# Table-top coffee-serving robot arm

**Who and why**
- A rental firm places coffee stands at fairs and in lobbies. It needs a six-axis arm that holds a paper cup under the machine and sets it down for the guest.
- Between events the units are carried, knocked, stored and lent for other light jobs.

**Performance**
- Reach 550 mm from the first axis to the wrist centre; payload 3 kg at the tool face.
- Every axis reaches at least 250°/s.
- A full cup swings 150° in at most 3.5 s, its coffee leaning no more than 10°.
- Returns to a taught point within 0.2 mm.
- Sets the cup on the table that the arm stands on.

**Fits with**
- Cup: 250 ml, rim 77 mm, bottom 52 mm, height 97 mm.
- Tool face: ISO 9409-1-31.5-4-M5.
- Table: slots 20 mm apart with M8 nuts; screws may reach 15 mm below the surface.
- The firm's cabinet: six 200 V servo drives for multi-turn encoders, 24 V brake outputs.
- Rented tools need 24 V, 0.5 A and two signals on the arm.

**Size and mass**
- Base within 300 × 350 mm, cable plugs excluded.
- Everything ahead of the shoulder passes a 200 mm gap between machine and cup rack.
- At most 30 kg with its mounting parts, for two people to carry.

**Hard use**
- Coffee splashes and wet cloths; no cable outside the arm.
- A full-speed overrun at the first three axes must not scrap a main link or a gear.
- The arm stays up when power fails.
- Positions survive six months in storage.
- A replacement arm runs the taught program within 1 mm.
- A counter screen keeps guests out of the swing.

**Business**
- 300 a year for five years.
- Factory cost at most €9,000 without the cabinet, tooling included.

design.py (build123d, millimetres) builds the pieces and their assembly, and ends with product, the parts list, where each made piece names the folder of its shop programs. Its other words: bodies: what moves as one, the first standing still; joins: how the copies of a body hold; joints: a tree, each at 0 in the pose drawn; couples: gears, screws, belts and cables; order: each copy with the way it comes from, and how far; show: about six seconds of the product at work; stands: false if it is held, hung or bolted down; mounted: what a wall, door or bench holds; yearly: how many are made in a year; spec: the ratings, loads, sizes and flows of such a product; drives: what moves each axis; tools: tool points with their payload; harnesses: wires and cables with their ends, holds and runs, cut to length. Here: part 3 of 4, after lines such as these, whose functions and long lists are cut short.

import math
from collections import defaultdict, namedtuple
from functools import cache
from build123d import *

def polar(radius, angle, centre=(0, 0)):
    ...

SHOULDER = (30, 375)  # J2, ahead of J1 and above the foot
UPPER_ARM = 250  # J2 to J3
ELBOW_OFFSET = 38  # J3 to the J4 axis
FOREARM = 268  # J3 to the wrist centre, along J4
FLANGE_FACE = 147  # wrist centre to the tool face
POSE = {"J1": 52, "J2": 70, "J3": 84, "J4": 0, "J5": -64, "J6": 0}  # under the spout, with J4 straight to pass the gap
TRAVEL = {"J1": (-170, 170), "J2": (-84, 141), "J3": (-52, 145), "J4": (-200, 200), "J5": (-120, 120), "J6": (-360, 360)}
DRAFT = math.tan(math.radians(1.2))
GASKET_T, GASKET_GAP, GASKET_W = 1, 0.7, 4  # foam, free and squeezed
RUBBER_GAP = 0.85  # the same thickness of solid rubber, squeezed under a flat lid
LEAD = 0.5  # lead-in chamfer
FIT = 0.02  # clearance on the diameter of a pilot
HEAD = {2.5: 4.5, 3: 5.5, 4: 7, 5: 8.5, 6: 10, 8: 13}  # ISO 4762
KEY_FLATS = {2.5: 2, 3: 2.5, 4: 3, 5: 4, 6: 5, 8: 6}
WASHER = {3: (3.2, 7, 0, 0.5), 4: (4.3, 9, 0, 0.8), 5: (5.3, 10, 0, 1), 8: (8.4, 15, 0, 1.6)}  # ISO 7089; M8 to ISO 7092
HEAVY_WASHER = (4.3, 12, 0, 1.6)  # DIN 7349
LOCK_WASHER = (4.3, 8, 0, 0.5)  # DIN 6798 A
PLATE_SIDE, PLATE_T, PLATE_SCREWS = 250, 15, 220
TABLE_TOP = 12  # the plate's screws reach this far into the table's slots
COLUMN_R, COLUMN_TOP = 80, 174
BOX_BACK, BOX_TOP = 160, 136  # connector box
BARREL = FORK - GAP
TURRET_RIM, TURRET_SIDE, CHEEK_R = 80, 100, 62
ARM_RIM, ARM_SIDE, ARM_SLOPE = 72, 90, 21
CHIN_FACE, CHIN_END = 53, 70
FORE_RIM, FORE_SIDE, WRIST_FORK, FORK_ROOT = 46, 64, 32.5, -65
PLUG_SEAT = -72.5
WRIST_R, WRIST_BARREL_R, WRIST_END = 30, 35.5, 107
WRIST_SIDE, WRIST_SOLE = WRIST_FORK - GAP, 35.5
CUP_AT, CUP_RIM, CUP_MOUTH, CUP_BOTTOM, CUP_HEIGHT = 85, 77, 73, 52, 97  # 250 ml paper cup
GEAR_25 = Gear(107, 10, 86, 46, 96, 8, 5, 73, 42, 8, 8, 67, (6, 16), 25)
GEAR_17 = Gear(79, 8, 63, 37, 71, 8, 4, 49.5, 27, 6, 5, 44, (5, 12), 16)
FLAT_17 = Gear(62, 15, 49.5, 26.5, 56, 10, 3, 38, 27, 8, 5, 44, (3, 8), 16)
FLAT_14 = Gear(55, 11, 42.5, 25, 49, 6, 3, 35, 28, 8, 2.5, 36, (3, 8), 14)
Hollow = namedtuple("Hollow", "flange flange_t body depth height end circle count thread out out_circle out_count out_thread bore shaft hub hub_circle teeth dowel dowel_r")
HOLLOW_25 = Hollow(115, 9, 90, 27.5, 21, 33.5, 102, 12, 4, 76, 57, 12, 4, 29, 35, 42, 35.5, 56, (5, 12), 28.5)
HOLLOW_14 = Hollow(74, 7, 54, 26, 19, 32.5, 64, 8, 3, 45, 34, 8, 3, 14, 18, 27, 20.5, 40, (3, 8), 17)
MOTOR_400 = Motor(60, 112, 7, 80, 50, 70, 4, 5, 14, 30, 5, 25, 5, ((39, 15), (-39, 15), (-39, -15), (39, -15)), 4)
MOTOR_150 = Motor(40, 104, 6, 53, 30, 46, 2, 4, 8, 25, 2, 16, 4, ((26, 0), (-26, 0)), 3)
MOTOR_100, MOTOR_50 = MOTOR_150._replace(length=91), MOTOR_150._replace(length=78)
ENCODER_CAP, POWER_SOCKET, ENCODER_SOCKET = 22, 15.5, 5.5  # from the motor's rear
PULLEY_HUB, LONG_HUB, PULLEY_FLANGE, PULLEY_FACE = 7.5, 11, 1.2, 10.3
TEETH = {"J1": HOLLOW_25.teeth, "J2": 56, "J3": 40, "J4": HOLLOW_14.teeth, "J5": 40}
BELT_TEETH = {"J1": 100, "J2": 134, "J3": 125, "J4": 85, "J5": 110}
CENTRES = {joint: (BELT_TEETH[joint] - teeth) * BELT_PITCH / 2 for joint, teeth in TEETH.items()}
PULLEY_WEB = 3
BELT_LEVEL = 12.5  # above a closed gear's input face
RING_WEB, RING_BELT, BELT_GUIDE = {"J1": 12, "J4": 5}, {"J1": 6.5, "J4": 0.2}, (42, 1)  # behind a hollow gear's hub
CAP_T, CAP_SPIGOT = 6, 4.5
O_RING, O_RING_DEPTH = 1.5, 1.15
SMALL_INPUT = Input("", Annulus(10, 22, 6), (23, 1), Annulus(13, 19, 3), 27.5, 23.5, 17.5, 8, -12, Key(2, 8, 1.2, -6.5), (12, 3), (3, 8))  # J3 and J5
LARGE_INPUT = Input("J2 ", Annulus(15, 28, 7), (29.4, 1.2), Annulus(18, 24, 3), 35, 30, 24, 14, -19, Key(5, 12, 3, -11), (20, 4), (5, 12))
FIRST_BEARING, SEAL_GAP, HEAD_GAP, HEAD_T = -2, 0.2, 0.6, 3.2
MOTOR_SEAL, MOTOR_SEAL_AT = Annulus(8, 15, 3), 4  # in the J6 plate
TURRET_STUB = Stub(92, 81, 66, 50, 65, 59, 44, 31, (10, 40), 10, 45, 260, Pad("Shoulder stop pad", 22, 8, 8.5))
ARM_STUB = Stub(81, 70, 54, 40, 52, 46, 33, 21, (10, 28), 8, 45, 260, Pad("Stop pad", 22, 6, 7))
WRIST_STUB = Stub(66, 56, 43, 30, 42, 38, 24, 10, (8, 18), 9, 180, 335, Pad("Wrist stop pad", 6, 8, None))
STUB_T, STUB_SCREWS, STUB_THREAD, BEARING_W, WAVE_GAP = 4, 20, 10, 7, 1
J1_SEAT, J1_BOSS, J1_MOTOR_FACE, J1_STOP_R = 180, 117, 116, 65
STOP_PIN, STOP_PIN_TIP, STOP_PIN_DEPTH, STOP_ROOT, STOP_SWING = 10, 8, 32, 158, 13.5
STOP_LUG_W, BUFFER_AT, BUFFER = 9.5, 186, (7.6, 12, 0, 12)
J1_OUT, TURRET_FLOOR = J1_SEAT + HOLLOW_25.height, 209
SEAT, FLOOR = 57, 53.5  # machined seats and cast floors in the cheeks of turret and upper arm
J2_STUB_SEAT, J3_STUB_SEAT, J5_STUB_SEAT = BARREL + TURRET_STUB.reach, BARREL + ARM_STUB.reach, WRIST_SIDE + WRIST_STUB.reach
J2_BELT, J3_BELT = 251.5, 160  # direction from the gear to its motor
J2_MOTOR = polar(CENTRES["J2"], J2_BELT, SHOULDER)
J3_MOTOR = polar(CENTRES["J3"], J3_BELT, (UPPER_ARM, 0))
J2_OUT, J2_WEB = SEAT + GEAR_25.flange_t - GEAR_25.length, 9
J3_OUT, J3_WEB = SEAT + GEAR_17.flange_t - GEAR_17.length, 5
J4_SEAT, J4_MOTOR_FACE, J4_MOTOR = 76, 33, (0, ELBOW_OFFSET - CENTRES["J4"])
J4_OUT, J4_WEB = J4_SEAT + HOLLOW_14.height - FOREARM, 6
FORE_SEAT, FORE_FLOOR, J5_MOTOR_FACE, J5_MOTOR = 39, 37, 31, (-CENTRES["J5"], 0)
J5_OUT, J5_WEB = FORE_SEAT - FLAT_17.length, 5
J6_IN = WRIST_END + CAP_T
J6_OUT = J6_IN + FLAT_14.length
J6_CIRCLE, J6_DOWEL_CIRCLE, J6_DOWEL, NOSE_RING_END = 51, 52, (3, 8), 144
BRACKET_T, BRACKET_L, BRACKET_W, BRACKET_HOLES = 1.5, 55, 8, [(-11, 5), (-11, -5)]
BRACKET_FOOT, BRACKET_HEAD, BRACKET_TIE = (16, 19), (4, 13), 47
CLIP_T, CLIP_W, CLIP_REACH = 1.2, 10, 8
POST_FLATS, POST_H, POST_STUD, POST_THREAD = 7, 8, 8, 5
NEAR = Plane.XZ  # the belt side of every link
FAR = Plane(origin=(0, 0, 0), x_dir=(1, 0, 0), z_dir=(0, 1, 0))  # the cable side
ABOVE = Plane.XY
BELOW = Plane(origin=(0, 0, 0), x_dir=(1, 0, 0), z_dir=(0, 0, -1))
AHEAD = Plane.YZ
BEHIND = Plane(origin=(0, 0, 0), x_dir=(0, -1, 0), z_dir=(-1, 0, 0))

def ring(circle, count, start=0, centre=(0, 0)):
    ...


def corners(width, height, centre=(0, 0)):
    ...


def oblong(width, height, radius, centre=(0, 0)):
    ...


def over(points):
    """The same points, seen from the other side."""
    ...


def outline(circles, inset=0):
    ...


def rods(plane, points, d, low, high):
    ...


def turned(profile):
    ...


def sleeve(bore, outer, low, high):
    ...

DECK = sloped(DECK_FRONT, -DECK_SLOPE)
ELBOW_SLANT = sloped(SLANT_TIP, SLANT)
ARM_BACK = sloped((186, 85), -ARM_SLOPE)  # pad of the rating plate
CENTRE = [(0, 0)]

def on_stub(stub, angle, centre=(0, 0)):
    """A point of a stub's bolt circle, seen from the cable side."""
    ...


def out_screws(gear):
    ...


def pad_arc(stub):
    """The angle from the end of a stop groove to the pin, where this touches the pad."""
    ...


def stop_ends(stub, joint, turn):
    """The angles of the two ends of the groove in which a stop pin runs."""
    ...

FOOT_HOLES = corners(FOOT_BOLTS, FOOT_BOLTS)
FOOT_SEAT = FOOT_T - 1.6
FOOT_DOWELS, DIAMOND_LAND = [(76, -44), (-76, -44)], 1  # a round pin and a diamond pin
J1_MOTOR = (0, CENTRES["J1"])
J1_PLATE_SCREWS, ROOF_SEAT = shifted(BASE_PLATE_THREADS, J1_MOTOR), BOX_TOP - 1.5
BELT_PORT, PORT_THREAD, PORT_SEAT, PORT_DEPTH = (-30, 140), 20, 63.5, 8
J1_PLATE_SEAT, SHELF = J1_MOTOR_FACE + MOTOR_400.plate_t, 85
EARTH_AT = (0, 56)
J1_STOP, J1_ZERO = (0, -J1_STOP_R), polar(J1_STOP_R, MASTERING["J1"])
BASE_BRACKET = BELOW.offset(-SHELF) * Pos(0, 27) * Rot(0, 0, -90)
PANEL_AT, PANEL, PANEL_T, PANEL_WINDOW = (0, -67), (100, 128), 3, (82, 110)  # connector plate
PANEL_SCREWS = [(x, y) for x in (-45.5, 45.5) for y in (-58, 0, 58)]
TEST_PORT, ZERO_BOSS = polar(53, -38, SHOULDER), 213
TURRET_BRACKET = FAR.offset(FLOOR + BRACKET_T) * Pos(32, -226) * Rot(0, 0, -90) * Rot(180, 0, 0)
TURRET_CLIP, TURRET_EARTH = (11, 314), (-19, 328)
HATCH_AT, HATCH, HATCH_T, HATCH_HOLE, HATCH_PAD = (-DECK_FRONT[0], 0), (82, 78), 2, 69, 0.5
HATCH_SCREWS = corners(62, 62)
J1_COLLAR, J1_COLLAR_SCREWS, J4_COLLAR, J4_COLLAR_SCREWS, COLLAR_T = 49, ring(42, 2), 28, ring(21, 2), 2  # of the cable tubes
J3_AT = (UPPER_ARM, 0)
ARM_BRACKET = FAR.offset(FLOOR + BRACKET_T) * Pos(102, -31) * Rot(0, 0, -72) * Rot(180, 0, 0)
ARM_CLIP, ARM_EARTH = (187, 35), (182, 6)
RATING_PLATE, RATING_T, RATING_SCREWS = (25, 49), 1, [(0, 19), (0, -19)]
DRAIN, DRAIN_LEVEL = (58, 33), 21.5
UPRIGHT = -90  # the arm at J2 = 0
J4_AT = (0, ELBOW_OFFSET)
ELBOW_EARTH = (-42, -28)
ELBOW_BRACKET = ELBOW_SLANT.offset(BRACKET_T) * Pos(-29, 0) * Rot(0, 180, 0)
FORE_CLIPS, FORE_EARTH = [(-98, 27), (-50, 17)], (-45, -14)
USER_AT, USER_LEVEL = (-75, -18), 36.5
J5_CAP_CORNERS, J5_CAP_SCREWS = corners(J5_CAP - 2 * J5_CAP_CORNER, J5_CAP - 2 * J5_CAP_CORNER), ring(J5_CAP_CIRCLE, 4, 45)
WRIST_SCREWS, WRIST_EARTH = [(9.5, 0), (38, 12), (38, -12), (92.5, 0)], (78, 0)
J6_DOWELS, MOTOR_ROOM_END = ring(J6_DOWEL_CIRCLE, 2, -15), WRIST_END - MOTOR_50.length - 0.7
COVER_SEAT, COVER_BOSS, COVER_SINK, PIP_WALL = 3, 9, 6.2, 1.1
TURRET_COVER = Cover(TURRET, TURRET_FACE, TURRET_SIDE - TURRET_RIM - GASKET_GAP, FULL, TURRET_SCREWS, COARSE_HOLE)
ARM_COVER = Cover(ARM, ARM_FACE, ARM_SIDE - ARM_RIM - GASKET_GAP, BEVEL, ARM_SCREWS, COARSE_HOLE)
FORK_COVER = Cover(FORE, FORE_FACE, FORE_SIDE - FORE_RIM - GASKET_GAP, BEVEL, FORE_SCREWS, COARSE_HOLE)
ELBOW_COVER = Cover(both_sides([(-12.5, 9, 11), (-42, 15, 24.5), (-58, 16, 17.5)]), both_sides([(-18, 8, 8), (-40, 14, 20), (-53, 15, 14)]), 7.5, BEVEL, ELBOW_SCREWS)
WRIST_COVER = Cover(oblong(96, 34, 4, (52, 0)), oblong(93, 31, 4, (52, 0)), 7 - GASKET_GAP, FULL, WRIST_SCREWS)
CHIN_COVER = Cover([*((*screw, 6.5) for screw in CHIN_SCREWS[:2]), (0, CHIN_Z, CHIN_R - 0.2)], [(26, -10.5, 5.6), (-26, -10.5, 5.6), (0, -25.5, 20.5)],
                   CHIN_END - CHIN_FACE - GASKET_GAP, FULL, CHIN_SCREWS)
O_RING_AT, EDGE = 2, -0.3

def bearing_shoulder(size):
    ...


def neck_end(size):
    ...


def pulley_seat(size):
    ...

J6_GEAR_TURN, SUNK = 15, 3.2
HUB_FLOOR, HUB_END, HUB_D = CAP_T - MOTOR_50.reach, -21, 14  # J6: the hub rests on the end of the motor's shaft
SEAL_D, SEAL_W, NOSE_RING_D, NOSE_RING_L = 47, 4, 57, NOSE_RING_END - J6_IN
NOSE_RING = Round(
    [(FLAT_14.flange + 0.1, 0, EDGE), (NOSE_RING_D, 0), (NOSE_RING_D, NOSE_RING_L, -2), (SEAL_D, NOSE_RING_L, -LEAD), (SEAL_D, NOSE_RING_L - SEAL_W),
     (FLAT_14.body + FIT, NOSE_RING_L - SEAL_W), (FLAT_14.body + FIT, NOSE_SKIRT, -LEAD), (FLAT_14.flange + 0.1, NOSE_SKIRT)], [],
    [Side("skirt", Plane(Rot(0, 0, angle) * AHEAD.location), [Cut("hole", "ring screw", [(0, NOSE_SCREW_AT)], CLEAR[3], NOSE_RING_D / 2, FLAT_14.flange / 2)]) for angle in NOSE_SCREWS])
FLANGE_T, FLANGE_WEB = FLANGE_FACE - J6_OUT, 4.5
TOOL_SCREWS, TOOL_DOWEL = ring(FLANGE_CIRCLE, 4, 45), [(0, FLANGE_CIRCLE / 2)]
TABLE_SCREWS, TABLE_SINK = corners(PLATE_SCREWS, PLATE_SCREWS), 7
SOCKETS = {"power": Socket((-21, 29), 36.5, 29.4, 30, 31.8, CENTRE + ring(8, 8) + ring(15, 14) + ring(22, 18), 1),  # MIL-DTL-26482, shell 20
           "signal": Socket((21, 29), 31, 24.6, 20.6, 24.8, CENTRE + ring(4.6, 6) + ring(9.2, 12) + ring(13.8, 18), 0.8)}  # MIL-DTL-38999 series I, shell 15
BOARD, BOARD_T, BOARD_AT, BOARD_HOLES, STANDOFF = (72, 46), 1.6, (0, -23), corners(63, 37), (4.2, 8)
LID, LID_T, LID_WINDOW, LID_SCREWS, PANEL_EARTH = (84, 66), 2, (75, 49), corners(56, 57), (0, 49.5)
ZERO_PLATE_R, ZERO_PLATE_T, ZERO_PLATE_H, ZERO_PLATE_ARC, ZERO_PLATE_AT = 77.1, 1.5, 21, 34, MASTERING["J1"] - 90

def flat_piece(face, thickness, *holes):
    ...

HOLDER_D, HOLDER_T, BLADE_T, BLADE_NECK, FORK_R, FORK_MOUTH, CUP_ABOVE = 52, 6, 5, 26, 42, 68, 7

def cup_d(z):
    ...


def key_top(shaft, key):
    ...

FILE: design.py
def make_wave_washer(seat, width=6):
    wave = (WAVE_GAP - 0.4) / 2
    rims = [Edge.make_spline([(*polar(d / 2, angle), wave + wave * math.cos(math.radians(3 * angle))) for angle in range(0, 360, 10)], periodic=True)
            for d in (seat - width, seat - 0.5)]
    with BuildPart() as washer:
        extrude(Face.make_surface_from_curves(*rims), amount=0.4, dir=(0, 0, 1))
    return washer.part


def make_circlip(size):
    (groove, thickness), inner = size.circlip, size.bearing.outer / 2 - 1.5
    lugs = [polar(inner + 0.1, angle) for angle in (-119, -61)]
    with BuildSketch() as face:
        Circle(groove / 2 + 0.1)  # it springs against the groove's floor
        with Locations((0, -0.4)):
            Circle(inner, mode=Mode.SUBTRACT)
        Rectangle(2 * lugs[1][0], groove, align=(Align.CENTER, Align.MAX), mode=Mode.SUBTRACT)
        with Locations(lugs):
            Circle(1.9)
    return flat_piece(face.sketch, thickness, (lugs, 2))


def make_shim(size):  # DIN 988
    return sleeve(size.bearing.bore, size.bearing.bore + 6, 0, WAVE_GAP)


def make_o_ring(gear):
    with BuildPart() as o_ring:
        Torus((gear.spigot - O_RING) / 2, O_RING / 2)
    return o_ring.part


def make_lip_seal(shaft, outer, width):
    """Its lip looks toward z = 0."""
    back = 0.7 * width
    return turned([(shaft - 0.3, 1), (shaft + 2, 0.5), (shaft + 2.5, back), (outer - 2.4, back), (outer - 2.4, 0), (outer + 0.2, 0, EDGE), (outer + 0.2, width), (shaft + 1, width)])


def make_earth_lock_washer():
    with BuildPart() as washer:
        add(sleeve(*LOCK_WASHER))
        with PolarLocations(LOCK_WASHER[1] / 2, 11):
            Box(2, 0.4, 2, mode=Mode.SUBTRACT)
    return washer.part


def make_key(size):
    with BuildPart() as key:
        with BuildSketch():
            SlotOverall(size.key.length, size.key.width)
        extrude(amount=size.key.width)
        chamfer(key.faces().filter_by(Axis.Z).edges(), 0.2)
    return key.part


def socket_screw(profile, flats, depth):
    with BuildPart() as screw:
        add(turned(profile))
        with BuildSketch(Plane.XY.offset(profile[-1][1])):
            RegularPolygon(flats / 2, 6, major_radius=False)
        extrude(amount=-depth, mode=Mode.SUBTRACT)
    return screw.part


def make_screw(d, length):  # ISO 4762
    return socket_screw([(0, -length), (d, -length, -0.1 * d), (d, 0), (HEAD[d], 0), (HEAD[d], d, -0.1 * d), (0, d)], KEY_FLATS[d], 0.55 * d)


def make_button_screw(d, length):  # ISO 7380
    return socket_screw([(0, -length), (d, -length, -0.1 * d), (d, 0), (1.9 * d, 0), (1.9 * d, 0.1 * d), (1.25 * d, 0.55 * d, 0.4 * d), (0, 0.55 * d)], d / 2 + 0.5, 0.35 * d)


def make_sunk_screw(d, length):  # ISO 10642
    return socket_screw([(0, -length), (d, -length, -0.1 * d), (d, -0.62 * d), (2.24 * d, 0), (0, 0)], d / 2 + 0.5, 0.4 * d)


def make_set_screw(d, length):  # ISO 4026
    return socket_screw([(0, -length), (d, -length, -0.12 * d), (d, 0), (0, 0)], d / 2, d / 2)


def make_dowel(d, length):  # ISO 2338, m6
    return turned([(0, 0), (d + 0.01, 0, -0.1 * d), (d + 0.01, length, -0.1 * d), (0, length)])


def make_diamond_pin(d, length, shank):
    """A dowel whose head touches its hole on two lands only, at +y and -y."""
    tip = (d + DIAMOND_LAND * math.sqrt(3)) / 2
    with BuildPart() as pin:
        add(make_dowel(d, length))
        with BuildSketch(mode=Mode.PRIVATE) as head:
            Polygon((0, tip), (-tip / math.sqrt(3), 0), (0, -tip), (tip / math.sqrt(3), 0))
            Circle((d - FIT) / 2, mode=Mode.INTERSECT)
        with BuildSketch(ABOVE.offset(shank)):
            Circle(d)
            add(head.sketch, mode=Mode.SUBTRACT)
        extrude(amount=length - shank, mode=Mode.SUBTRACT)
    return pin.part


def make_stop_dowel(stub):  # ISO 8735: its thread takes a puller
    d, length = stub.pin
    with BuildPart() as pin:
        add(make_dowel(d, length))
        add(rods(ABOVE, CENTRE, d / 2 + 1, length - 0.8 * d, length), mode=Mode.SUBTRACT)
    return pin.part


def make_p_clip(d):
    """The screw's axis is z; the bundle runs along y."""
    loop = (-CLIP_REACH - d / 2, d / 2 + CLIP_T)
    with BuildPart() as clip:
        with BuildSketch(Plane.XZ):
            with Locations((5, 0)):
                Rectangle(5 - loop[0], 2 * CLIP_T, align=(Align.MAX, Align.MIN))
            with Locations(loop):
                Circle(d / 2 + CLIP_T)
                Circle(d / 2, mode=Mode.SUBTRACT)
        extrude(amount=CLIP_W / 2, both=True)
        fillet(clip.edges().filter_by(Axis.Z).group_by(Axis.X)[-1], 4)
        Cylinder(2.2, 10, mode=Mode.SUBTRACT)
    return clip.part


def make_clip_post():
    with BuildPart() as post:
        with BuildSketch():
            RegularPolygon(POST_FLATS / 2, 6, major_radius=False)
        extrude(amount=POST_H)
        add(rods(ABOVE, CENTRE, 4, -POST_STUD, 0))
        add(rods(ABOVE, CENTRE, 4, POST_H - POST_THREAD, POST_H), mode=Mode.SUBTRACT)
    return post.part


def make_hole_plug():
    with BuildPart() as plug:
        add(turned([(0, 0), (39, 0), (39, -8), (41, -8), (42.8, -4.6), (41.9, -4), (41.9, 0), (45, 0), (45, 1.5, 1), (0, 1.5)]))
        with Locations((0, 0, -4.5)):
            with PolarLocations(21, 8):
                Box(6, 3, 8, mode=Mode.SUBTRACT)
    return plug.part


def make_port_plug():
    return socket_screw([(0, -PORT_DEPTH), (PORT_THREAD, -PORT_DEPTH, -1), (PORT_THREAD, 0), (PORT_THREAD + 4, 0), (PORT_THREAD + 4, 4, 1), (0, 4)], 8, 5)


SOCKET_TAIL, USER_TAIL = 12, 12


def make_base_socket(size):
    mouth = size.shell - 3.3
    with BuildPart() as socket:
        add(flat_piece(outline(oblong(size.flange, size.flange, 3.5)), 2, (corners(size.screws, size.screws), 3.3)))
        add(turned([(0, -SOCKET_TAIL), (size.tail, -SOCKET_TAIL, -LEAD), (size.tail, 1), (size.shell, 1), (size.shell, 16, -LEAD), (mouth, 16), (mouth, 5), (0, 5)]))
        add(rods(ABOVE, size.pins, size.pin, 5, 11))
        add(rods(ABOVE, [(mouth / 2 - 0.25, 0)], 2.4, 5, 15))
        for turn in (90, 210, 330):  # bayonet pins
            add(rods(Plane(Rot(0, 0, turn) * AHEAD.location), [(0, 11)], 2, size.shell / 2 - 0.9, size.shell / 2 + 1.3))
    return socket.part


def make_user_socket():
    return turned([(0, -USER_TAIL), (10, -USER_TAIL, -LEAD), (10, 0), (13, 0), (13, 3, -LEAD), (8, 3), (8, -4), (5.4, -4), (5.4, 2), (0, 2)])


def make_socket_cap():
    return turned([(0, 0), (6, 0), (6, -5), (8, -5, EDGE), (8, 0), (12, 0), (12, 6, 1.5), (0, 6)])


def make_cup():
    foot = CUP_ABOVE - CUP_HEIGHT
    return turned([(0, foot + 5), (cup_d(foot + 5) - 1.6, foot + 5), (CUP_BOTTOM - 1.6, foot), (CUP_BOTTOM, foot), (cup_d(CUP_ABOVE - 3), CUP_ABOVE - 3),
                   (CUP_RIM, CUP_ABOVE - 3, 1.2), (CUP_RIM, CUP_ABOVE, 1.2), (CUP_MOUTH - 1, CUP_ABOVE, 1), (cup_d(foot + 5.5) - 1, foot + 5.5), (0, foot + 5.5)])


# ---------------------------------------------------------------- assembly: where each copy lies, what it moves with, and when it goes in
# Cap screws are of class 12.9. Where their heads bear on castings they are tightened to 150 MPa under head or washer: 17 kN at J2, 8 kN at J3.
# Screws of the drives, the clip posts, the plugs and the tool go in with sealing thread locker, and the gears' pilots with liquid gasket;
# neither is listed as a join
ON_TABLE = Pos(0, 0, TABLE_TOP)
IN_BASE = ON_TABLE * Pos(0, 0, PLATE_T)
IN_TURRET = IN_BASE * Rot(0, 0, POSE["J1"] - 90)
IN_ARM = IN_TURRET * Pos(SHOULDER[0], 0, SHOULDER[1]) * Rot(0, POSE["J2"] - 90, 0)
IN_ELBOW = IN_ARM * Pos(UPPER_ARM, 0, 0) * Rot(0, POSE["J3"], 0)
IN_FOREARM = IN_ELBOW * Pos(FOREARM, 0, ELBOW_OFFSET) * Rot(POSE["J4"], 0, 0)
IN_WRIST = IN_FOREARM * Rot(0, POSE["J5"], 0)
IN_HAND = IN_WRIST * Rot(POSE["J6"], 0, 0)
FLIP = Rot(180, 0, 0)
LINKS = ["base", "turret", "upper arm", "elbow", "forearm", "wrist", "hand"]

PLACES, BODIES, JOINS, JOINTS, COUPLES, DRIVES, MOTORS = defaultdict(list), {link: [] for link in LINKS}, [], [], [], [], {}

Drive = namedtuple("Drive", "gear gear_name motor motor_name ratio rated peak speed")
DRIVE = {
    "J1": Drive(HOLLOW_25, "J1 gear", MOTOR_400, "Motor 400 W", 80, 63, 137, 375),
    "J2": Drive(GEAR_25, "J2 gear", MOTOR_400, "Motor 400 W", 100, 67, 157, 300),
    "J3": Drive(GEAR_17, "J3 gear", MOTOR_150, "Motor 150 W", 80, 26, 56, 375),
    "J4": Drive(HOLLOW_14, "J4 gear", MOTOR_100, "Motor 100 W", 80, 10, 30, 375),
    "J5": Drive(FLAT_17, "J5 gear", MOTOR_50, "Motor 50 W", 100, 10, 30, 360),
    "J6": Drive(FLAT_14, "J6 gear", MOTOR_50, "Motor 50 W", 100, 5.4, 19, 360)}


def on(link, plane, point=(0, 0), level=0, turn=0):
    return link * plane.location * Pos(*point, level) * Rot(0, 0, turn)


def spot(frame, x=0, y=0, z=0):
    return [round(v, 3) for v in (frame * Pos(x, y, z)).position]


def way(frame, x=0, y=0, z=1):
    return [round(v, 6) for v in (frame * Pos(x, y, z)).position - frame.position]


def links_of(joint):
    return LINKS[int(joint[1]) - 1], LINKS[int(joint[1])]


def copy_of(piece, place, body):
    PLACES[piece].append(place)
    name = f"{piece}-{len(PLACES[piece])}"
    BODIES.setdefault(body, []).append(name)
    return name


class Bench:
    """The steps of one sub-assembly. Unless told otherwise, a copy comes down its own z axis."""

    def __init__(self, name):
        self.name, self.steps = name, []

    def put(self, copies, frame, travel=60):
        self.steps.append({"put": copies, "from": way(frame), "travel": travel} if self.steps else {"put": copies})
        return copies

    def fit(self, piece, place, body, frame=None, travel=60, join=None):
        name, = self.put([copy_of(piece, place, body)], frame or place, travel)
        if join:
            JOINS.append([name, *join])
        return name

    def screw(self, piece, frame, points, level, body, travel=60):
        return self.put([copy_of(piece, frame * Pos(*point, level), body) for point in points], frame, travel)

    def take(self, other, frame, travel=150, path=None):
        self.steps.append({"group": other.name, "steps": other.steps})
        if path:
            self.steps.append({"put": ["@" + other.name], "path": [way(frame, *move) for move in path]})
        else:
            self.put(["@" + other.name], frame, travel)


ORDER = Bench("robot")


def hinge(name, body, frame, **more):
    JOINTS.append({"name": name, "type": "hinge", "on": links_of(name)[0], "moves": body, "at": spot(frame), "axis": way(frame), **more})


def gear_unit(bench, joint, housing, output, generator, spinning, clamp=None):
    """The three parts of a strain wave unit, the dowel that clocks its output, and the hinge of its input.

    With a clamp, the wave generator is first made fast on its shaft, and the rest of the unit is slid over it."""
    drive, (fixed, moving) = DRIVE[joint], links_of(joint)
    parts = [copy_of(f"{drive.gear_name} housing", housing, fixed), copy_of(f"{drive.gear_name} output", output, moving),
             copy_of(f"{drive.gear_name} wave generator", generator, spinning)]
    if clamp:
        bench.put(parts[2:], housing * FLIP)
        clamp()
    bench.put(parts[:2] if clamp else parts, housing * FLIP)
    gear, (d, length) = drive.gear, drive.gear.dowel
    face = output * Pos(0, gear.dowel_r, gear.height) if isinstance(gear, Hollow) else output * Pos(0, gear.dowel_r, -gear.length) * FLIP
    bench.fit(f"Dowel {d}x{length}", face * Pos(0, 0, -length / 2), moving, join=(parts[1], "press"))
    hinge(spinning, spinning, on(generator, ABOVE if Vector(way(generator)).dot(Vector(AXES[joint])) > 0 else BELOW))
    COUPLES.append({"follows": spinning, "drive": joint, "ratio": -drive.ratio, "between": [parts[2], parts[1]], "unit": True})
    return parts


def servo(bench, joint, case, rotor):
    """A motor, screwed from behind to the plate that lies on the bench."""
    drive, fixed = DRIVE[joint], links_of(joint)[0]
    motor = drive.motor
    parts = bench.put([copy_of(drive.motor_name, case, fixed), copy_of(f"{drive.motor_name} rotor", rotor, f"{joint} rotor")], case * FLIP)
    bench.screw(f"Screw M{motor.thread}x{motor.flange_t + motor.plate_t}", case * FLIP, over(ring(motor.circle, motor.count, 45)), motor.flange_t, fixed, motor.length + 10)
    DRIVES.append({"joint": joint, "by": parts, "rated": drive.rated, "peak": drive.peak, "speed": drive.speed, "brake": True})
    MOTORS[joint] = parts[0], case
    return parts[1]

def belt_drive(joint, piece, plate, belt, driven, sockets=0, path=None, pulley_last=False):
    """Motor, plate and pulley as one module, and the belt, which is looped on while the plate is still loose.

    Where the casting leaves no room to lift the belt over a flange, the motor's pulley goes on last."""
    motor, fixed, spinning, teeth = DRIVE[joint].motor, links_of(joint)[0], f"{joint} rotor", TEETH[joint]
    level = (plate.inverse() * belt).position.Z
    middle = belt * Pos(CENTRES[joint], 0) * Rot(0, 0, BELT_TEETH[joint] % 2 * 180 / teeth)
    band = copy_of(f"{joint} belt", belt, fixed)

    def pulley_on(bench, wheel, length, frame):
        hub = frame * Pos(0, 0, -length - PULLEY_FLANGE - PULLEY_FACE / 2)
        COUPLES.append({"follows": spinning, "drive": f"{joint} input", "between": [bench.fit(wheel, hub, spinning, plate), driven], "belt": band})
        for turn, radius in ((0, key_top(motor.shaft, motor.key)), (90, motor.shaft / 2)):
            bench.fit("Set screw M4x6", on(hub * Rot(0, 0, turn), AHEAD, (0, length / 2), radius + 6), spinning, travel=40)

    bench = Bench(f"{joint} motor")
    bench.fit(piece, plate, fixed)
    servo(bench, joint, plate * Rot(0, 0, sockets), middle * Pos(0, 0, -level))
    if not pulley_last:
        pulley_on(bench, f"Motor pulley {teeth} bore {motor.shaft}", PULLEY_HUB, middle)
    ORDER.take(bench, plate, 170, path)
    ORDER.steps.append({"put": [band], "in_place": "threaded"})
    if pulley_last:
        pulley_on(ORDER, f"{joint} motor pulley", LONG_HUB, middle * FLIP)
    hinge(spinning, spinning, plate)
    return plate


def tension(joint, plate):
    """The plate is drawn back and screwed tight in its slots."""
    motor, fixed = DRIVE[joint].motor, links_of(joint)[0]
    face = plate * Pos(0, 0, motor.plate_t)
    ORDER.screw(f"Washer M{motor.slot_thread}", face, motor.slots, 0, fixed)
    ORDER.screw(f"Screw M{motor.slot_thread}x{2 * motor.plate_t + 2}", face, motor.slots, WASHER[motor.slot_thread][3], fixed)


def ring_belt(joint, seat):
    """The middle of the belt on a hollow unit's pulley, and that pulley."""
    return seat * Pos(0, 0, -DRIVE[joint].gear.end - RING_BELT[joint]), f"{joint} pulley-1"


def hollow_gear(joint, seat, output, screw, guide=False):
    """A hollow unit with its pulley."""
    unit, spinning = DRIVE[joint].gear, f"{joint} input"
    bench, end, web = Bench(f"{joint} gear"), seat * Pos(0, 0, -unit.end), RING_WEB[joint] + guide * BELT_GUIDE[1]
    gear_unit(bench, joint, seat, output, seat, spinning)
    bench.fit(f"{joint} pulley", end, spinning, end * FLIP)
    if guide:
        bench.fit("Belt guide", end * Pos(0, 0, -web), spinning, end * FLIP)
    bench.screw(f"Screw M3x{web + 4}", end * FLIP, ring(unit.hub_circle, 6), web, spinning)
    ORDER.take(bench, seat)
    ORDER.screw(screw, seat, ring(unit.circle, unit.count), unit.flange_t, links_of(joint)[0])


def closed_gear(joint, size, cap, wheel, face, output, screw, points=None):
    """A closed unit with its cap, input shaft and pulley, built aside and set into the cheek.

    The inner rings of the two bearings are clamped on a shim; a wave washer between the outer rings preloads them back to back."""
    gear, fixed, spinning = DRIVE[joint].gear, links_of(joint)[0], f"{joint} input"
    bench, inside = Bench(f"{joint} gear"), face * FLIP

    def sized(piece):
        return (size.prefix + piece).capitalize()

    def clamp_hub():
        bench.fit(sized("end washer"), inside * Pos(0, 0, -size.hub_end), spinning)
        bench.screw("Screw M{}x{}".format(*size.screw), inside, CENTRE, size.washer[1] - size.hub_end, spinning)

    housing = bench.fit(cap, face, fixed)
    for level in (bearing_shoulder(size) - size.bearing.width, FIRST_BEARING):
        bench.put([copy_of(sized("input bearing outer"), face * Pos(0, 0, level), fixed), copy_of(sized("input bearing inner"), face * Pos(0, 0, level), spinning)], inside)
        if level != FIRST_BEARING:
            bench.fit(sized("input wave washer"), face * Pos(0, 0, level - WAVE_GAP), fixed, inside)
            bench.fit(sized("shim"), face * Pos(0, 0, level - WAVE_GAP), spinning, inside)
    bench.fit(sized("circlip"), face * Pos(0, 0, FIRST_BEARING - size.circlip[1]), fixed, inside, join=(housing, "snap"))
    bench.fit(f"O-ring {gear.spigot - 3}", face * Pos(0, 0, -O_RING_AT), fixed, inside)
    bench.fit(sized("input seal"), face * Pos(0, 0, neck_end(size) - size.seal.width), fixed, join=(housing, "press"))
    shaft = bench.fit(sized("input shaft"), face, spinning)
    keyway = on(face, AHEAD, (0, size.key.at), size.seat / 2 - size.key.depth, 90)
    bench.fit(sized("key"), keyway, spinning, travel=size.key.width + 1, join=(shaft, "press"))  # a push fit, shut in by the hub
    gear_unit(bench, joint, face, output, face, spinning, clamp_hub)
    if points:
        bench.screw("Screw M3x10", face, ring(gear.circle, gear.count), CAP_T - SUNK, fixed)
    pulley = bench.fit(wheel, face, spinning)
    bench.screw("Sunk screw M3x6", face, ring(size.circle, 4), pulley_seat(size) + PULLEY_WEB, spinning)
    ORDER.take(bench, face)
    ORDER.screw(screw, face, points or ring(gear.circle, gear.count), CAP_T, fixed)
    return face * Pos(0, 0, BELT_LEVEL), pulley


def output_screws(joint, web, length, washers=True):
    gear, moving = DRIVE[joint].gear, links_of(joint)[1]
    if washers:
        ORDER.screw(f"Washer M{gear.out_thread}", web, out_screws(gear), 0, moving, 130)
    ORDER.screw(f"Screw M{gear.out_thread}x{length}", web, out_screws(gear), washers * WASHER[gear.out_thread][3], moving, 130)


def stop_pads(bench, casting, face, stub, joint, turn=0):
    for angle, way in zip(stop_ends(stub, joint, turn), (-1, 1)):
        floor = face * Pos(*on_stub(stub, angle)[0], -stub.groove) * Rot(0, 0, way * (90 + (pad_arc(stub) / 2 if stub.pad.strut else 2)) - angle)
        place = floor * Pos(0, 0, stub.pad.thickness) * FLIP if way > 0 else floor
        bench.fit(stub.pad.name, place, links_of(joint)[1], floor, join=(casting, "glue"))


def support(joint, size, stub, seat, cheek):
    """Stop pin, wave washer, bearing and hollow stub on the cable side."""
    fixed, moving = links_of(joint)
    bearing = seat * Pos(0, 0, -stub.reach - BEARING_W)
    ORDER.fit(f"{joint} stop pin", seat * Pos(*on_stub(stub, stub.stop_at)[0], -stub.pin[1]), fixed, join=(cheek, "press"))
    ORDER.fit(f"{size} wave washer", bearing * Pos(0, 0, -WAVE_GAP), moving)
    ORDER.put([copy_of(f"{size} bearing outer", bearing, moving), copy_of(f"{size} bearing inner", bearing, fixed)], seat)
    ORDER.fit(f"{size} stub", seat, fixed)
    ORDER.screw("Screw M4x12", seat, over(ring(stub.circle, 4, STUB_SCREWS)), STUB_T, fixed)
    ORDER.screw("Set screw M6x6", seat, on_stub(stub, stub.zero_at), 6, fixed)


def cable_bracket(place, body, on_foot=False):
    """The foot lies outside, the leg reaches in through a window; in the base the leg hangs from the foot."""
    face = place * Pos(0, 0, BRACKET_T) if on_foot else place * FLIP
    name = ORDER.fit("Cable bracket", place, body, face, 130)
    ORDER.screw("Button screw M3x6", face, BRACKET_HOLES, 0, body, 130)
    return name, place


def clip_hold(name, d, place):
    return {"by": name, "at": spot(place, -CLIP_REACH - d / 2, 0, d / 2 + CLIP_T), "along": way(place, 0, 1, 0)}


def cable_clip(d, place, body, raised=False):
    if raised:  # over the end of a motor
        ORDER.fit("Heavy washer", place, body)
        place = place * Pos(0, 0, HEAVY_WASHER[3])
    name = ORDER.fit(f"P-clip {d}", place, body)
    ORDER.screw("Button screw M4x10", place, CENTRE, 2 * CLIP_T, body)
    return clip_hold(name, d, place)


def web_clip(d, web, body):
    """Is closed round the wires outside, follows them in through the stub, and is screwed to its post along the joint's axis."""
    place = web * Pos(0, 0, POST_H)
    name = copy_of(f"P-clip {d}", place, body)
    ORDER.steps.append({"put": [name], "path": [way(place, z=4), way(place, CLIP_REACH / 2 + 1, 0, 0), way(place, z=110)]})
    ORDER.screw("Button screw M4x6", place, CENTRE, 2 * CLIP_T, body, 130)
    return clip_hold(name, d, place)


def earth_point(place, body, travel=60, bench=ORDER):
    bench.fit("Earth lock washer", place, body, travel=travel)
    screw, = bench.screw("Button screw M4x6", place, CENTRE, LOCK_WASHER[3], body, travel)
    return {"on": screw, "by": "ring M4", "at": spot(place), "out": way(place, 1, 0, 0), "row": way(place)}


def close_with(piece, gasket, cover, face, body, mirrored=False):
    ORDER.fit(gasket, face * Pos(0, 0, GASKET_T) * FLIP if mirrored else face, body, face)
    ORDER.fit(piece, face * Pos(0, 0, GASKET_GAP), body, travel=30)
    ORDER.screw("Screw M3x10", face, over(cover.screws) if mirrored else cover.screws, GASKET_GAP + COVER_SEAT, body, 30)


AXES = {}
for joint, frame in zip(POSE, (IN_TURRET, on(IN_ARM, FAR), on(IN_ELBOW, FAR), on(IN_FOREARM, AHEAD, level=J4_OUT), on(IN_WRIST, FAR), on(IN_HAND, AHEAD, level=J6_OUT))):
    AXES[joint] = way(frame)
    hinge(joint, links_of(joint)[1], frame * Pos(0, 0, J1_OUT if joint == "J1" else 0), range=[round(end - POSE[joint], 1) for end in TRAVEL[joint]])

# Base and J1
base = ORDER.fit("Base", IN_BASE, "base")
stop_pin = ORDER.fit("Stop pin", on(IN_BASE, ABOVE, J1_STOP, STOP_ROOT), "base", join=(base, "press"))
ORDER.fit("Stop buffer", on(IN_BASE, ABOVE, J1_STOP, BUFFER_AT), "base", join=(stop_pin, "press"))
lean = Pos(ZERO_PLATE_R, 0, COLUMN_TOP - ZERO_PLATE_H - 1) * Rot(0, -math.degrees(math.atan(DRAFT)), 0) * Pos(-ZERO_PLATE_R, 0)
ORDER.fit("Zero plate", IN_BASE * Rot(0, 0, ZERO_PLATE_AT) * lean * Rot(0, 0, -ZERO_PLATE_ARC / 2), "base", on(IN_BASE, AHEAD), join=(base, "glue"))
seat = on(IN_BASE, ABOVE, level=J1_SEAT)
hollow_gear("J1", seat, on(IN_TURRET, ABOVE, level=J1_SEAT), "Screw M4x20")
# The motor comes up 8 nearer to the gear, so that the slack belt slips over both pulleys.
belt_drive("J1", "Base motor plate", on(IN_BASE, ABOVE, J1_MOTOR, J1_MOTOR_FACE), *ring_belt("J1", seat * Rot(0, 0, 90)), path=[(0, -8, 0), (0, 0, -170)])
ORDER.screw("Heavy washer", IN_BASE, J1_PLATE_SCREWS, ROOF_SEAT, "base")
ORDER.screw("Screw M4x20", IN_BASE, J1_PLATE_SCREWS, ROOF_SEAT + HEAVY_WASHER[3], "base")
ORDER.fit("Port plug", on(IN_BASE, BEHIND, BELT_PORT, PORT_SEAT), "base")

# Turret
turret = ORDER.fit("Turret", IN_TURRET, "turret", travel=150)
ORDER.screw("Screw M4x12", IN_TURRET, out_screws(HOLLOW_25), TURRET_FLOOR, "turret", 150)
ORDER.fit("J1 tube", on(IN_TURRET, ABOVE, level=TURRET_FLOOR), "turret", travel=220)
ORDER.screw("Button screw M3x6", IN_TURRET, J1_COLLAR_SCREWS, TURRET_FLOOR + COLLAR_T, "turret", 150)
pad = on(IN_TURRET, DECK, HATCH_AT, HATCH_PAD)
ORDER.fit("Hatch gasket", pad, "turret")
ORDER.fit("Hatch", pad * Pos(0, 0, RUBBER_GAP), "turret")
ORDER.screw("Button screw M3x8", pad, HATCH_SCREWS, RUBBER_GAP + HATCH_T, "turret")
ORDER.screw("Button screw M4x6", on(IN_TURRET, FAR), over([TEST_PORT]), FLOOR, "turret")

# Upper arm and J2
bench = Bench("upper arm")
arm = bench.fit("Upper arm", IN_ARM, "upper arm")
stop_pads(bench, arm, on(IN_ARM, FAR, level=BARREL), TURRET_STUB, "J2", UPRIGHT)
bench.screw("Button screw M4x6", on(IN_ARM, BELOW), [DRAIN], DRAIN_LEVEL, "upper arm")
bench.fit("Rating plate", on(IN_ARM, ARM_BACK), "upper arm")
bench.screw("Button screw M3x6", on(IN_ARM, ARM_BACK), RATING_SCREWS, RATING_T, "upper arm")
ORDER.take(bench, on(IN_ARM, AHEAD))
level = SEAT + GEAR_25.flange_t
belt, pulley = closed_gear("J2", LARGE_INPUT, "Shoulder cap", "Shoulder pulley", on(IN_TURRET, NEAR, SHOULDER, level, J2_BELT), on(IN_ARM, NEAR, level=level), "Screw M5x25")
output_screws("J2", on(IN_ARM, FAR, level=J2_WEB - J2_OUT), 20)
support("J2", "Shoulder", TURRET_STUB, on(IN_TURRET, FAR, over([SHOULDER])[0], J2_STUB_SEAT), turret)
tension("J2", belt_drive("J2", "Large motor plate", on(IN_TURRET, NEAR, J2_MOTOR, SEAT), belt, pulley))

# Elbow and J3
bench, elbow_web = Bench("elbow"), on(IN_ELBOW, FAR, level=J3_WEB - J3_OUT)
elbow = bench.fit("Elbow", IN_ELBOW, "elbow")
stop_pads(bench, elbow, on(IN_ELBOW, FAR, level=BARREL), ARM_STUB, "J3")
bench.fit("Clip post", elbow_web, "elbow", travel=90)
ORDER.take(bench, on(IN_ARM, AHEAD))
level = SEAT + GEAR_17.flange_t
belt, pulley = closed_gear("J3", SMALL_INPUT, "Elbow cap", "Cup pulley", on(IN_ARM, NEAR, J3_AT, level, J3_BELT), on(IN_ELBOW, NEAR, level=level), "Screw M4x20")
output_screws("J3", elbow_web, 14)
support("J3", "Large", ARM_STUB, on(IN_ARM, FAR, J3_AT, J3_STUB_SEAT), arm)
tension("J3", belt_drive("J3", "Small motor plate", on(IN_ARM, NEAR, J3_MOTOR, SEAT, J3_BELT - 90), belt, pulley, sockets=90))

# Forearm and J4
seat = on(IN_ELBOW, AHEAD, J4_AT, J4_SEAT)
hollow_gear("J4", seat, on(IN_FOREARM, AHEAD, level=J4_SEAT - FOREARM), "Screw M3x16", guide=True)
tension("J4", belt_drive("J4", "Small motor plate", on(IN_ELBOW, AHEAD, J4_MOTOR, J4_MOTOR_FACE), *ring_belt("J4", seat * Rot(0, 0, -90)), sockets=180, pulley_last=True))
close_with("Chin cover", "Chin gasket", CHIN_COVER, on(IN_ELBOW, AHEAD, level=CHIN_FACE), "elbow")
forearm = ORDER.fit("Forearm", IN_FOREARM, "forearm", on(IN_FOREARM, AHEAD))
ORDER.screw("Screw M3x10", on(IN_FOREARM, AHEAD), out_screws(HOLLOW_14), J4_OUT + J4_WEB, "forearm", 130)
ORDER.fit("J4 tube", on(IN_FOREARM, AHEAD, level=J4_OUT + J4_WEB), "forearm", travel=190)
ORDER.screw("Button screw M3x6", on(IN_FOREARM, AHEAD), J4_COLLAR_SCREWS, J4_OUT + J4_WEB + COLLAR_T, "forearm", 130)
ORDER.fit("Hole plug", on(IN_FOREARM, AHEAD, level=PLUG_SEAT), "forearm", join=(forearm, "snap"))
user = on(IN_FOREARM, ABOVE, USER_AT, USER_LEVEL)
user_socket = ORDER.fit("User socket", user, "forearm")
ORDER.fit("Socket cap", user * Pos(0, 0, 3), "forearm")

# Wrist with J6, then J5
roll = Bench("J6 drive")
plate, face = on(IN_WRIST, AHEAD, level=WRIST_END), on(IN_WRIST, AHEAD, level=J6_IN, turn=J6_GEAR_TURN)
j6_plate = roll.fit("J6 plate", plate, "wrist")
roll.fit(f"O-ring {FLAT_14.spigot - 3}", plate * Pos(0, 0, CAP_T + O_RING_AT), "wrist")
servo(roll, "J6", plate, plate)
seal = plate * Pos(0, 0, MOTOR_SEAL_AT + MOTOR_SEAL.width) * FLIP
roll.fit("Motor seal", seal, "wrist", plate, join=(j6_plate, "press"))  # over a fitting sleeve, with the motor's key out
bench, wrist_web = Bench("wrist"), on(IN_WRIST, FAR, level=J5_WEB - J5_OUT)
wrist = bench.fit("Wrist", IN_WRIST, "wrist")
stop_pads(bench, wrist, on(IN_WRIST, FAR, level=WRIST_SIDE), WRIST_STUB, "J5")
bench.fit("Clip post", wrist_web, "wrist")
for x, y in J6_DOWELS:
    bench.fit("Dowel {}x{}".format(*J6_DOWEL), plate * Pos(x, y, -J6_DOWEL[1] / 2), "wrist", join=(wrist, "press"))
bench.take(roll, plate)
bench.screw("Screw M3x10", plate, ring(J6_CIRCLE, 4), CAP_T - SUNK, "wrist")
gear_unit(bench, "J6", face * FLIP, on(IN_HAND, AHEAD, level=J6_IN) * FLIP, plate * Pos(0, 0, CAP_T) * FLIP, "J6 rotor")
bench.screw("Button screw M3x8", face, CENTRE, -HUB_END, "J6 rotor")
bench.screw("Screw M3x16", face, ring(FLAT_14.circle, FLAT_14.count), FLAT_14.flange_t, "wrist")
nose = bench.fit("Nose ring", plate * Pos(0, 0, CAP_T), "wrist")
for side in NOSE_RING.sides:
    bench.screw("Button screw M3x6", on(plate * Pos(0, 0, CAP_T), side.plane), side.cuts[0].points, NOSE_RING_D / 2, "wrist")
bench.fit("Lip seal", on(IN_WRIST, AHEAD, level=NOSE_RING_END - SEAL_W), "wrist", join=(nose, "press"))
flange = bench.fit("Tool flange", on(IN_HAND, AHEAD, level=J6_OUT), "hand")
bench.screw("Screw M2.5x10", on(IN_HAND, AHEAD), out_screws(FLAT_14), J6_OUT + FLANGE_WEB, "hand")
ORDER.take(bench, on(IN_WRIST, AHEAD))
belt, pulley = closed_gear("J5", SMALL_INPUT, "Wrist cap", "Cup pulley", on(IN_FOREARM, NEAR, level=FORE_SEAT, turn=180), on(IN_WRIST, NEAR, level=FORE_SEAT), "Screw M4x12", J5_CAP_SCREWS)
output_screws("J5", wrist_web, 12, washers=False)
support("J5", "Small", WRIST_STUB, on(IN_FOREARM, FAR, level=J5_STUB_SEAT), forearm)
tension("J5", belt_drive("J5", "Small motor plate", on(IN_FOREARM, NEAR, J5_MOTOR, J5_MOTOR_FACE, 90), belt, pulley))

# What holds the harness
brackets = {"base": cable_bracket(IN_BASE * BASE_BRACKET, "base", on_foot=True), "turret": cable_bracket(IN_TURRET * TURRET_BRACKET, "turret"),
            "arm": cable_bracket(IN_ARM * ARM_BRACKET, "upper arm"), "elbow": cable_bracket(IN_ELBOW * ELBOW_BRACKET, "elbow")}
clips = {"turret clip": cable_clip(9.5, on(IN_TURRET, FAR, over([TURRET_CLIP])[0], TURRET_RIM), "turret"),
         "arm clip": cable_clip(8, on(IN_ARM, FAR, over([ARM_CLIP])[0], ARM_RIM, 100), "upper arm"),
         "cheek": cable_clip(6, on(IN_FOREARM, FAR, over(FORE_CLIPS)[0], FORE_RIM, -90), "forearm", raised=True),
         "forearm clip": cable_clip(4, on(IN_FOREARM, FAR, over(FORE_CLIPS)[1], FORE_RIM, -90), "forearm"),
         "web": web_clip(8, elbow_web * Rot(0, 0, 90), "elbow"), "wrist": web_clip(4, wrist_web * Rot(0, 0, -60), "wrist")}
earths = {"pe0": earth_point(on(IN_BASE, BELOW, EARTH_AT, -SHELF), "base", 130),
          "pe1": earth_point(on(IN_TURRET, FAR, over([TURRET_EARTH])[0], TURRET_RIM, 90), "turret"),
          "pe2": earth_point(on(IN_ARM, FAR, over([ARM_EARTH])[0], ARM_RIM, 180), "upper arm"),
          "pe3": earth_point(on(IN_ELBOW, ELBOW_SLANT, ELBOW_EARTH, turn=135), "elbow"),
          "pe4": earth_point(on(IN_FOREARM, FAR, over([FORE_EARTH])[0], FORE_RIM, 180), "forearm"),
          "pe5": earth_point(on(IN_WRIST, BELOW, WRIST_EARTH, WRIST_SOLE, 180), "wrist")}

# Connector plate: it is wired on the bench, as one end of the arm harness
bench, panel = Bench("connector plate"), on(IN_BASE, FAR, PANEL_AT, BOX_BACK + RUBBER_GAP)
ORDER.fit("Connector gasket", panel * Pos(0, 0, -RUBBER_GAP), "base")
bench.fit("Connector plate", panel, "base")
sockets = {name: panel * Pos(*size.at, PANEL_T) for name, size in SOCKETS.items()}
for name, size in SOCKETS.items():
    bench.fit(f"{name.title()} socket", sockets[name], "base")
    bench.screw("Button screw M3x6", sockets[name], corners(size.screws, size.screws), 2, "base")
earths["plate"] = earth_point(panel * Pos(*PANEL_EARTH) * FLIP * Rot(0, 0, 90), "base", bench=bench)
ORDER.take(bench, panel)
ORDER.screw("Button screw M3x10", panel, PANEL_SCREWS, PANEL_T, "base")

# The encoders' cell comes out on a lid of its own, while the plate stays screwed on and earthed
bench, lid = Bench("battery lid"), panel * Pos(*BOARD_AT, PANEL_T + RUBBER_GAP)
ORDER.fit("Lid gasket", lid * Pos(0, 0, -RUBBER_GAP), "base")
sheet = bench.fit("Battery lid", lid, "base")
board = lid * Pos(0, 0, LID_T - STANDOFF[1]) * FLIP
for x, y in BOARD_HOLES:
    bench.fit("Standoff", board * Pos(x, y, -STANDOFF[1]), "base", lid, join=(sheet, "press"))  # self-clinching
battery_board = bench.fit("Battery board", board, "base")
bench.screw("Button screw M3x6", board, BOARD_HOLES, BOARD_T, "base")
ORDER.take(bench, lid)
ORDER.screw("Button screw M3x6", lid, LID_SCREWS, LID_T, "base")

# Covers
close_with("Turret belt cover", "Turret gasket", TURRET_COVER, on(IN_TURRET, NEAR, level=TURRET_RIM), "turret")
close_with("Turret cable cover", "Turret gasket", TURRET_COVER, on(IN_TURRET, FAR, level=TURRET_RIM), "turret", mirrored=True)
close_with("Arm belt cover", "Arm gasket", ARM_COVER, on(IN_ARM, NEAR, level=ARM_RIM), "upper arm")
close_with("Arm cable cover", "Arm gasket", ARM_COVER, on(IN_ARM, FAR, level=ARM_RIM), "upper arm", mirrored=True)
close_with("Elbow cover", "Elbow gasket", ELBOW_COVER, on(IN_ELBOW, ELBOW_SLANT), "elbow")
close_with("Fork cover", "Fork gasket", FORK_COVER, on(IN_FOREARM, NEAR, level=FORE_RIM), "forearm")
close_with("Fork cover", "Fork gasket", FORK_COVER, on(IN_FOREARM, FAR, level=FORE_RIM), "forearm")
close_with("Wrist cover", "Wrist gasket", WRIST_COVER, on(IN_WRIST, BELOW, level=WRIST_SOLE), "wrist")

# On the table
bench = Bench("adapter plate")
adapter = bench.fit("Adapter plate", ON_TABLE, "base")
for piece, (x, y) in zip(("Foot dowel", "Foot diamond pin"), FOOT_DOWELS):  # the lands stand across the line between the two
    bench.fit(piece, IN_BASE * Pos(x, y, -8), "base", join=(adapter, "press"))
ORDER.take(bench, FLIP)
for x, y in FOOT_HOLES:
    ORDER.steps.append({"put": [copy_of("Screw M8x25", IN_BASE * Pos(x, y, FOOT_SEAT), "base")], "path": [[0, 0, 40], [2 * x, 0, 0]]})
table_screws = ORDER.screw("Screw M8x20", IN_BASE, TABLE_SCREWS, -TABLE_SINK, "base", 40)
tool = on(IN_HAND, AHEAD, level=FLANGE_FACE)
ORDER.fit("Tool dowel", tool * Pos(*TOOL_DOWEL[0], -6), "hand", join=(flange, "press"))
holder = ORDER.fit("Cup holder", IN_HAND * Pos(FLANGE_FACE, 0, 0), "hand", tool)
ORDER.screw("Sunk screw M5x12", tool, TOOL_SCREWS, HOLDER_T, "hand", 30)
ORDER.fit("Paper cup", IN_HAND * Pos(FLANGE_FACE + CUP_AT, 0, 0), "hand", travel=110, join=(holder, "rests"))


# ---------------------------------------------------------------- harnesses
# The controller stands in a cabinet of its own, with the mains fuses; its two cables end at the sockets on the connector plate.
#   Motors: six servo drives, 200 V three-phase; 2.6 A (J1, J2), 1.5 A (J3), 1 A (J4), 0.6 A (J5, J6), three times that at most; power socket, Micro-Fit plugs.
#   Each drive limits the current to its gear's peak torque, and cuts its motor off on overload or when the encoder reports overheating.
#   Brakes: 24 V, 0.3 A each, from the drives' brake outputs; same socket and plugs. They close when the current is off.
#   Encoders: 5 V, 0.1 A each, and one screened RS-485 pair to each drive; signal socket, JST GH plugs.
#   Each screen's drain wire is sleeved and has a pin of its own in every plug, from the encoder to the drive's earth.
#   Across J4 and J5, which twist more than a screen bears, the twisted pairs have no screen or jacket, and the drain goes on beside each as a guard wire.
#   Turn counts: 3.6 V, 0.03 mA each, from the cell on the battery board; the controller reads its voltage on the signal socket.
#   User socket: 24 V, 0.5 A, one input and one output of the controller; signal socket.
#   Earth: a wire from the power socket to each motor, and one from casting to casting.
#   The stop button is on the pendant; its safety relay cuts drives and brakes. The guard switches of screen and flap lie in the same circuit.
# The harnesses part at two plug pairs under the elbow cover, so that the J4 belt is changed without drawing wires.
# Both are crimped and tested on the bench. The arm harness is threaded from the base with its plugs on; the wrist harness is threaded from the wrist,
# and only its two elbow housings go on afterwards. The base sockets have crimp contacts in a sealing grommet, so no live metal is bare behind the plate.
# The power socket's size 20 contacts take AWG20 to 24 of 1.02 to 2.11 across, the signal socket's size 22D contacts AWG22 to 28 of 0.76 to 1.37; spare cavities are plugged.
# Across each joint the wires lie loose and greased, with no braid or tape, so that each twists about its own axis; at J1 a loop adds free length.
def tie(bracket, d, height=BRACKET_TIE, inner=False):
    name, place = brackets[bracket]
    return {"tie": name, "at": spot(place, -BRACKET_T - d / 2 if inner else d / 2, 0, height), "along": way(place)}


def fork_at(link, point, along):
    return {"at": spot(link, *point), "along": way(link, *along)}


def led(link, *points):
    return [spot(link, *point) for point in points]


def braided(*via):
    return {"via": list(via), "cover": "braid"}


def stretches(start, end, pair=None, pin=0):
    """A connection's one stretch, or its two on the sides of a plug pair."""
    return [(start, f"{pair}_arm.{pin}"), (f"{pair}_wrist.{pin}", end)] if pair else [(start, end)]


def connect(net, start, end, kind, amps=0, pair=None, pin=0, beyond=None):
    """Beyond the plug pair the wire may be a finer one."""
    WIRES.extend([net, a, b, wire, amps] for (a, b), wire in zip(stretches(start, end, pair, pin), (kind, beyond or kind)))


def harness(name, runs):
    """Takes the ends, holds, wires and cables that lie on its runs."""
    stops = {stop for run in runs for stop in (run["via"] if isinstance(run, dict) else run) if isinstance(stop, str)}
    return {"name": name, "after": earths["pe5"]["on"], "runs": runs,
            "ends": {key: end for key, end in ENDS.items() if key in stops}, "holds": {key: hold for key, hold in HOLDS.items() if key in stops},
            "wires": [wire for wire in WIRES if wire[1].split(".")[0] in stops], "cables": [cable for cable in PAIRS if cable["from"] in stops]}


ENDS = {"battery": {"board": battery_board, "ref": "J1"}, **earths,
        "user": {"on": user_socket, "by": "lead", "at": spot(user, z=-USER_TAIL), "out": way(user, z=-1), "pitch": 1.5, "row": way(user, 1, 0, 0)}}
for name, amps, copper in (("power", 7.5, [0.2, 0.62]), ("signal", 5, [0.08, 0.38])):
    socket = sockets[name]
    ENDS[name] = {"on": f"{name.title()} socket-1", "by": "lead", "amps": amps, "mm2": copper, "at": spot(socket, z=-SOCKET_TAIL), "out": way(socket, z=-1),
                  "pins": {str(pin): spot(socket, *point, -SOCKET_TAIL) for pin, point in enumerate(SOCKETS[name].pins, 1)}}
for name, housing, point in (("power", "Micro-Fit 2x7", (-40, -14, 25)), ("signal", "DF11 2x9", (-40, 14, 25))):
    half = {"body": "elbow", "by": housing, "at": spot(IN_ELBOW, *point), "row": way(IN_ELBOW, 1, 0, 0)}
    ENDS[f"{name}_arm"] = {**half, "out": way(IN_ELBOW, z=-1), "mates": f"Wrist harness.{name}_wrist"}
    ENDS[f"{name}_wrist"] = {**half, "out": way(IN_ELBOW), "mates": f"Arm harness.{name}_arm", "fitted_in_place": True}

WIRES, PAIRS = [], []
connect("PE", "power.37", "pe0.1", "AWG20 PTFE flex 600 V green-yellow")
connect("PE", "power.38", "plate.1", "AWG20 PTFE flex 600 V green-yellow")
ARM_BOND, WRIST_BOND = "AWG22 PTFE flex 600 V green-yellow", "AWG24 PTFE flex 600 V green-yellow"
for k in range(4):
    connect("PE", f"pe{k}.1", f"pe{k + 1}.1", ARM_BOND, 0, "power" if k == 3 else None, 13, WRIST_BOND)
connect("PE", "pe4.1", "pe5.1", WRIST_BOND)
connect("SENSE", "battery.13", "signal.31", "AWG28 PTFE flex violet", 0.001)
connect("GND", "battery.14", "signal.32", "AWG28 PTFE flex grey", 0.001)
for pin, (net, colour) in enumerate((("USER_24V", "brown"), ("USER_IN", "white"), ("USER_0V", "blue"), ("USER_OUT", "black")), 1):
    connect(net, f"signal.{32 + pin}", f"user.{pin}", f"AWG28 PTFE flex {colour}", 0.5, "signal", 14 + pin)

for k, (joint, amps) in enumerate(zip(POSE, (2.6, 2.6, 1.5, 1, 0.6, 0.6))):
    (name, case), motor, plug, encoder = MOTORS[joint], DRIVE[joint].motor, f"m{k + 1}", f"e{k + 1}"
    for end, housing, height in ((plug, "Micro-Fit 2x3", POWER_SOCKET), (encoder, "JST GH 7", ENCODER_SOCKET)):
        ENDS[end] = {"on": name, "by": housing, "at": spot(case, 0, -motor.frame / 2, height - motor.length), "out": way(case, 0, -1, 0), "row": way(case, 1, 0, 0)}
    power_pair, signal_pair = ("power", "signal") if k >= 4 else (None, None)
    for pin, (net, colour, load) in enumerate(((f"{joint}_U", "red", amps), (f"{joint}_V", "white", amps), (f"{joint}_W", "black", amps), ("PE", "green-yellow", 0),
                                               (f"{joint}_BRAKE", "yellow", 0.3), (f"{joint}_BRAKE_0V", "blue", 0.3)), 1):
        connect(net, f"power.{6 * k + pin}", f"{plug}.{pin}", f"AWG22 PTFE flex 600 V {colour}", load, power_pair, 6 * (k - 4) + pin, f"AWG26 PTFE flex 600 V {colour}")
    for net, source, pin, colour, load in ((f"{joint}_5V", f"signal.{5 * k + 1}", 1, "red", 0.1), (f"{joint}_0V", f"signal.{5 * k + 2}", 2, "black", 0.1),
                                           ("VBAT", f"battery.{2 * k + 1}", 3, "orange", 0.001), ("GND", f"battery.{2 * k + 2}", 4, "grey", 0.001)):
        connect(net, source, f"{encoder}.{pin}", f"AWG28 PTFE flex {colour}", load, signal_pair, 7 * (k - 4) + pin)
    end, first = ("signal_arm", 7 * (k - 4) + 5) if signal_pair else (encoder, 5)
    cores = [(f"{joint}_SD_A", "blue", 0.02), (f"{joint}_SD_B", "white", 0.02), (f"{joint}_SCREEN", "green", 0)]
    PAIRS.append({"kind": "2x0.08 screened twisted pair, PTFE torsion robot cable", "d": 2.1, "from": "signal", "to": end,
                  "cores": [[net, str(5 * k + 3 + n), str(first + n), colour, load] for n, (net, colour, load) in enumerate(cores)]})
    for n, (net, colour, load) in enumerate(cores if signal_pair else ()):
        connect(net, f"signal_wrist.{first + n}", f"{encoder}.{5 + n}", f"AWG28 PTFE flex {'twisted pair ' * bool(load)}{colour}", load)

HOLDS = {"base": tie("base", 10.6), "turret": tie("turret", 10.6), "arm": tie("arm", 9.5), "elbow": tie("elbow", 7, 33, inner=True), **clips,
         "box": fork_at(IN_BASE, (38, 92, 45), (0.3, -1, 0)), "foot": fork_at(IN_BASE, (38, 24, 30), (-0.2, -1, -0.3)), "sole": fork_at(IN_WRIST, (16, 2, -20), (0.1, 0, -1))}
ARM_RUNS = [
    ["power", 105, *led(IN_BASE, (-18, 122, 39), (20, 112, 43)), "box"],
    ["power", 70, *led(IN_BASE, (-14, 130, 52), (0, 145, 50)), "plate"],
    ["signal", 90, *led(IN_BASE, (22, 128, 28), (32, 112, 32)), "box"],
    ["battery", 125, *led(IN_BASE, (-12, 122, 84), (14, 112, 88), (30, 116, 62)), "box"],
    braided("box", 72, *led(IN_BASE, (41, 60, 40)), "foot", 80, *led(IN_BASE, (26, -8, 16), (8, -20, 17)), "base"),
    ["foot", 70, *led(IN_BASE, (24, 4, 27), (3, 12, 21)), "m1"],
    ["foot", 80, *led(IN_BASE, (22, 5, 14), (3, 14, 10)), "e1"],
    ["foot", 125, *led(IN_BASE, (38, -20, 40), (34, -52, 76)), "pe0"],
    ["base", 360, *led(IN_BASE, (0, -12, 85)), *led(IN_TURRET, (0, 0, 130), (0, 0, 203), (-8, -1, 221), (-28, -6, 224), (-37, -24, 222), (-20, -39, 222), (10, -40, 224), (29, -28, 228)), "turret"],
    ["turret", 75, *led(IN_TURRET, (28, 25, 224), (8, 36, 215), (-5, 39.5, 217)), "m2"],
    ["turret", 80, *led(IN_TURRET, (28, 28, 228), (12, 48, 221), (-4, 49.5, 221)), "e2"],
    braided("turret", 143, *led(IN_TURRET, (32, 40, 234), (26, 64, 252), (5, 82, 290)), "turret clip"),
    ["turret clip", 68, *led(IN_TURRET, (-4, 84, 296), (-16, 82, 296)), "pe1"],
    ["turret clip", 272, *led(IN_TURRET, (2, 90, 340), (16, 89, 361), (28, 70, 374)), *led(IN_ARM, (2, 32, 0), (25, 9, 2), (60, -2, 12), (90, -14, 28)), "arm"],
    ["arm", 90, *led(IN_ARM, (105, 24, 44), (118, 30, 74), (137, 31.5, 79)), "m3"],
    ["arm", 95, *led(IN_ARM, (105, 28, 42), (116, 39, 68), (135, 41.5, 76)), "e3"],
    braided("arm", 140, *led(IN_ARM, (104, 40, 39), (120, 65, 46), (160, 76, 50)), "arm clip"),
    ["arm clip", 88, *led(IN_ARM, (168, 75, 42), (158, 74, 20)), "pe2"],
    ["arm clip", 190, *led(IN_ARM, (216, 81, 34), (240, 78, 12), (249, 61, 1)), *led(IN_ELBOW, (0, 40, 0), (10, 20, 0), (21, 3, 5), (15, -9, 11)), "web"],
    ["web", 60, *led(IN_ELBOW, (-18, -9, 14), (-36, -2, 13)), "m4"],
    ["web", 78, *led(IN_ELBOW, (-18, -9, 14), (-34, -1, 17), (-49, 0, 10)), "e4"],
    ["web", 58, *led(IN_ELBOW, (-16, -12, 7), (-30, -15, -1)), "power_arm"],
    ["web", 70, *led(IN_ELBOW, (-17, -5, 6), (-29, 11, 1)), "signal_arm"],
    ["web", 96, *led(IN_ELBOW, (-22, -16, 12), (-48, -22, 18), (-56, -12, 33)), "pe3"]]
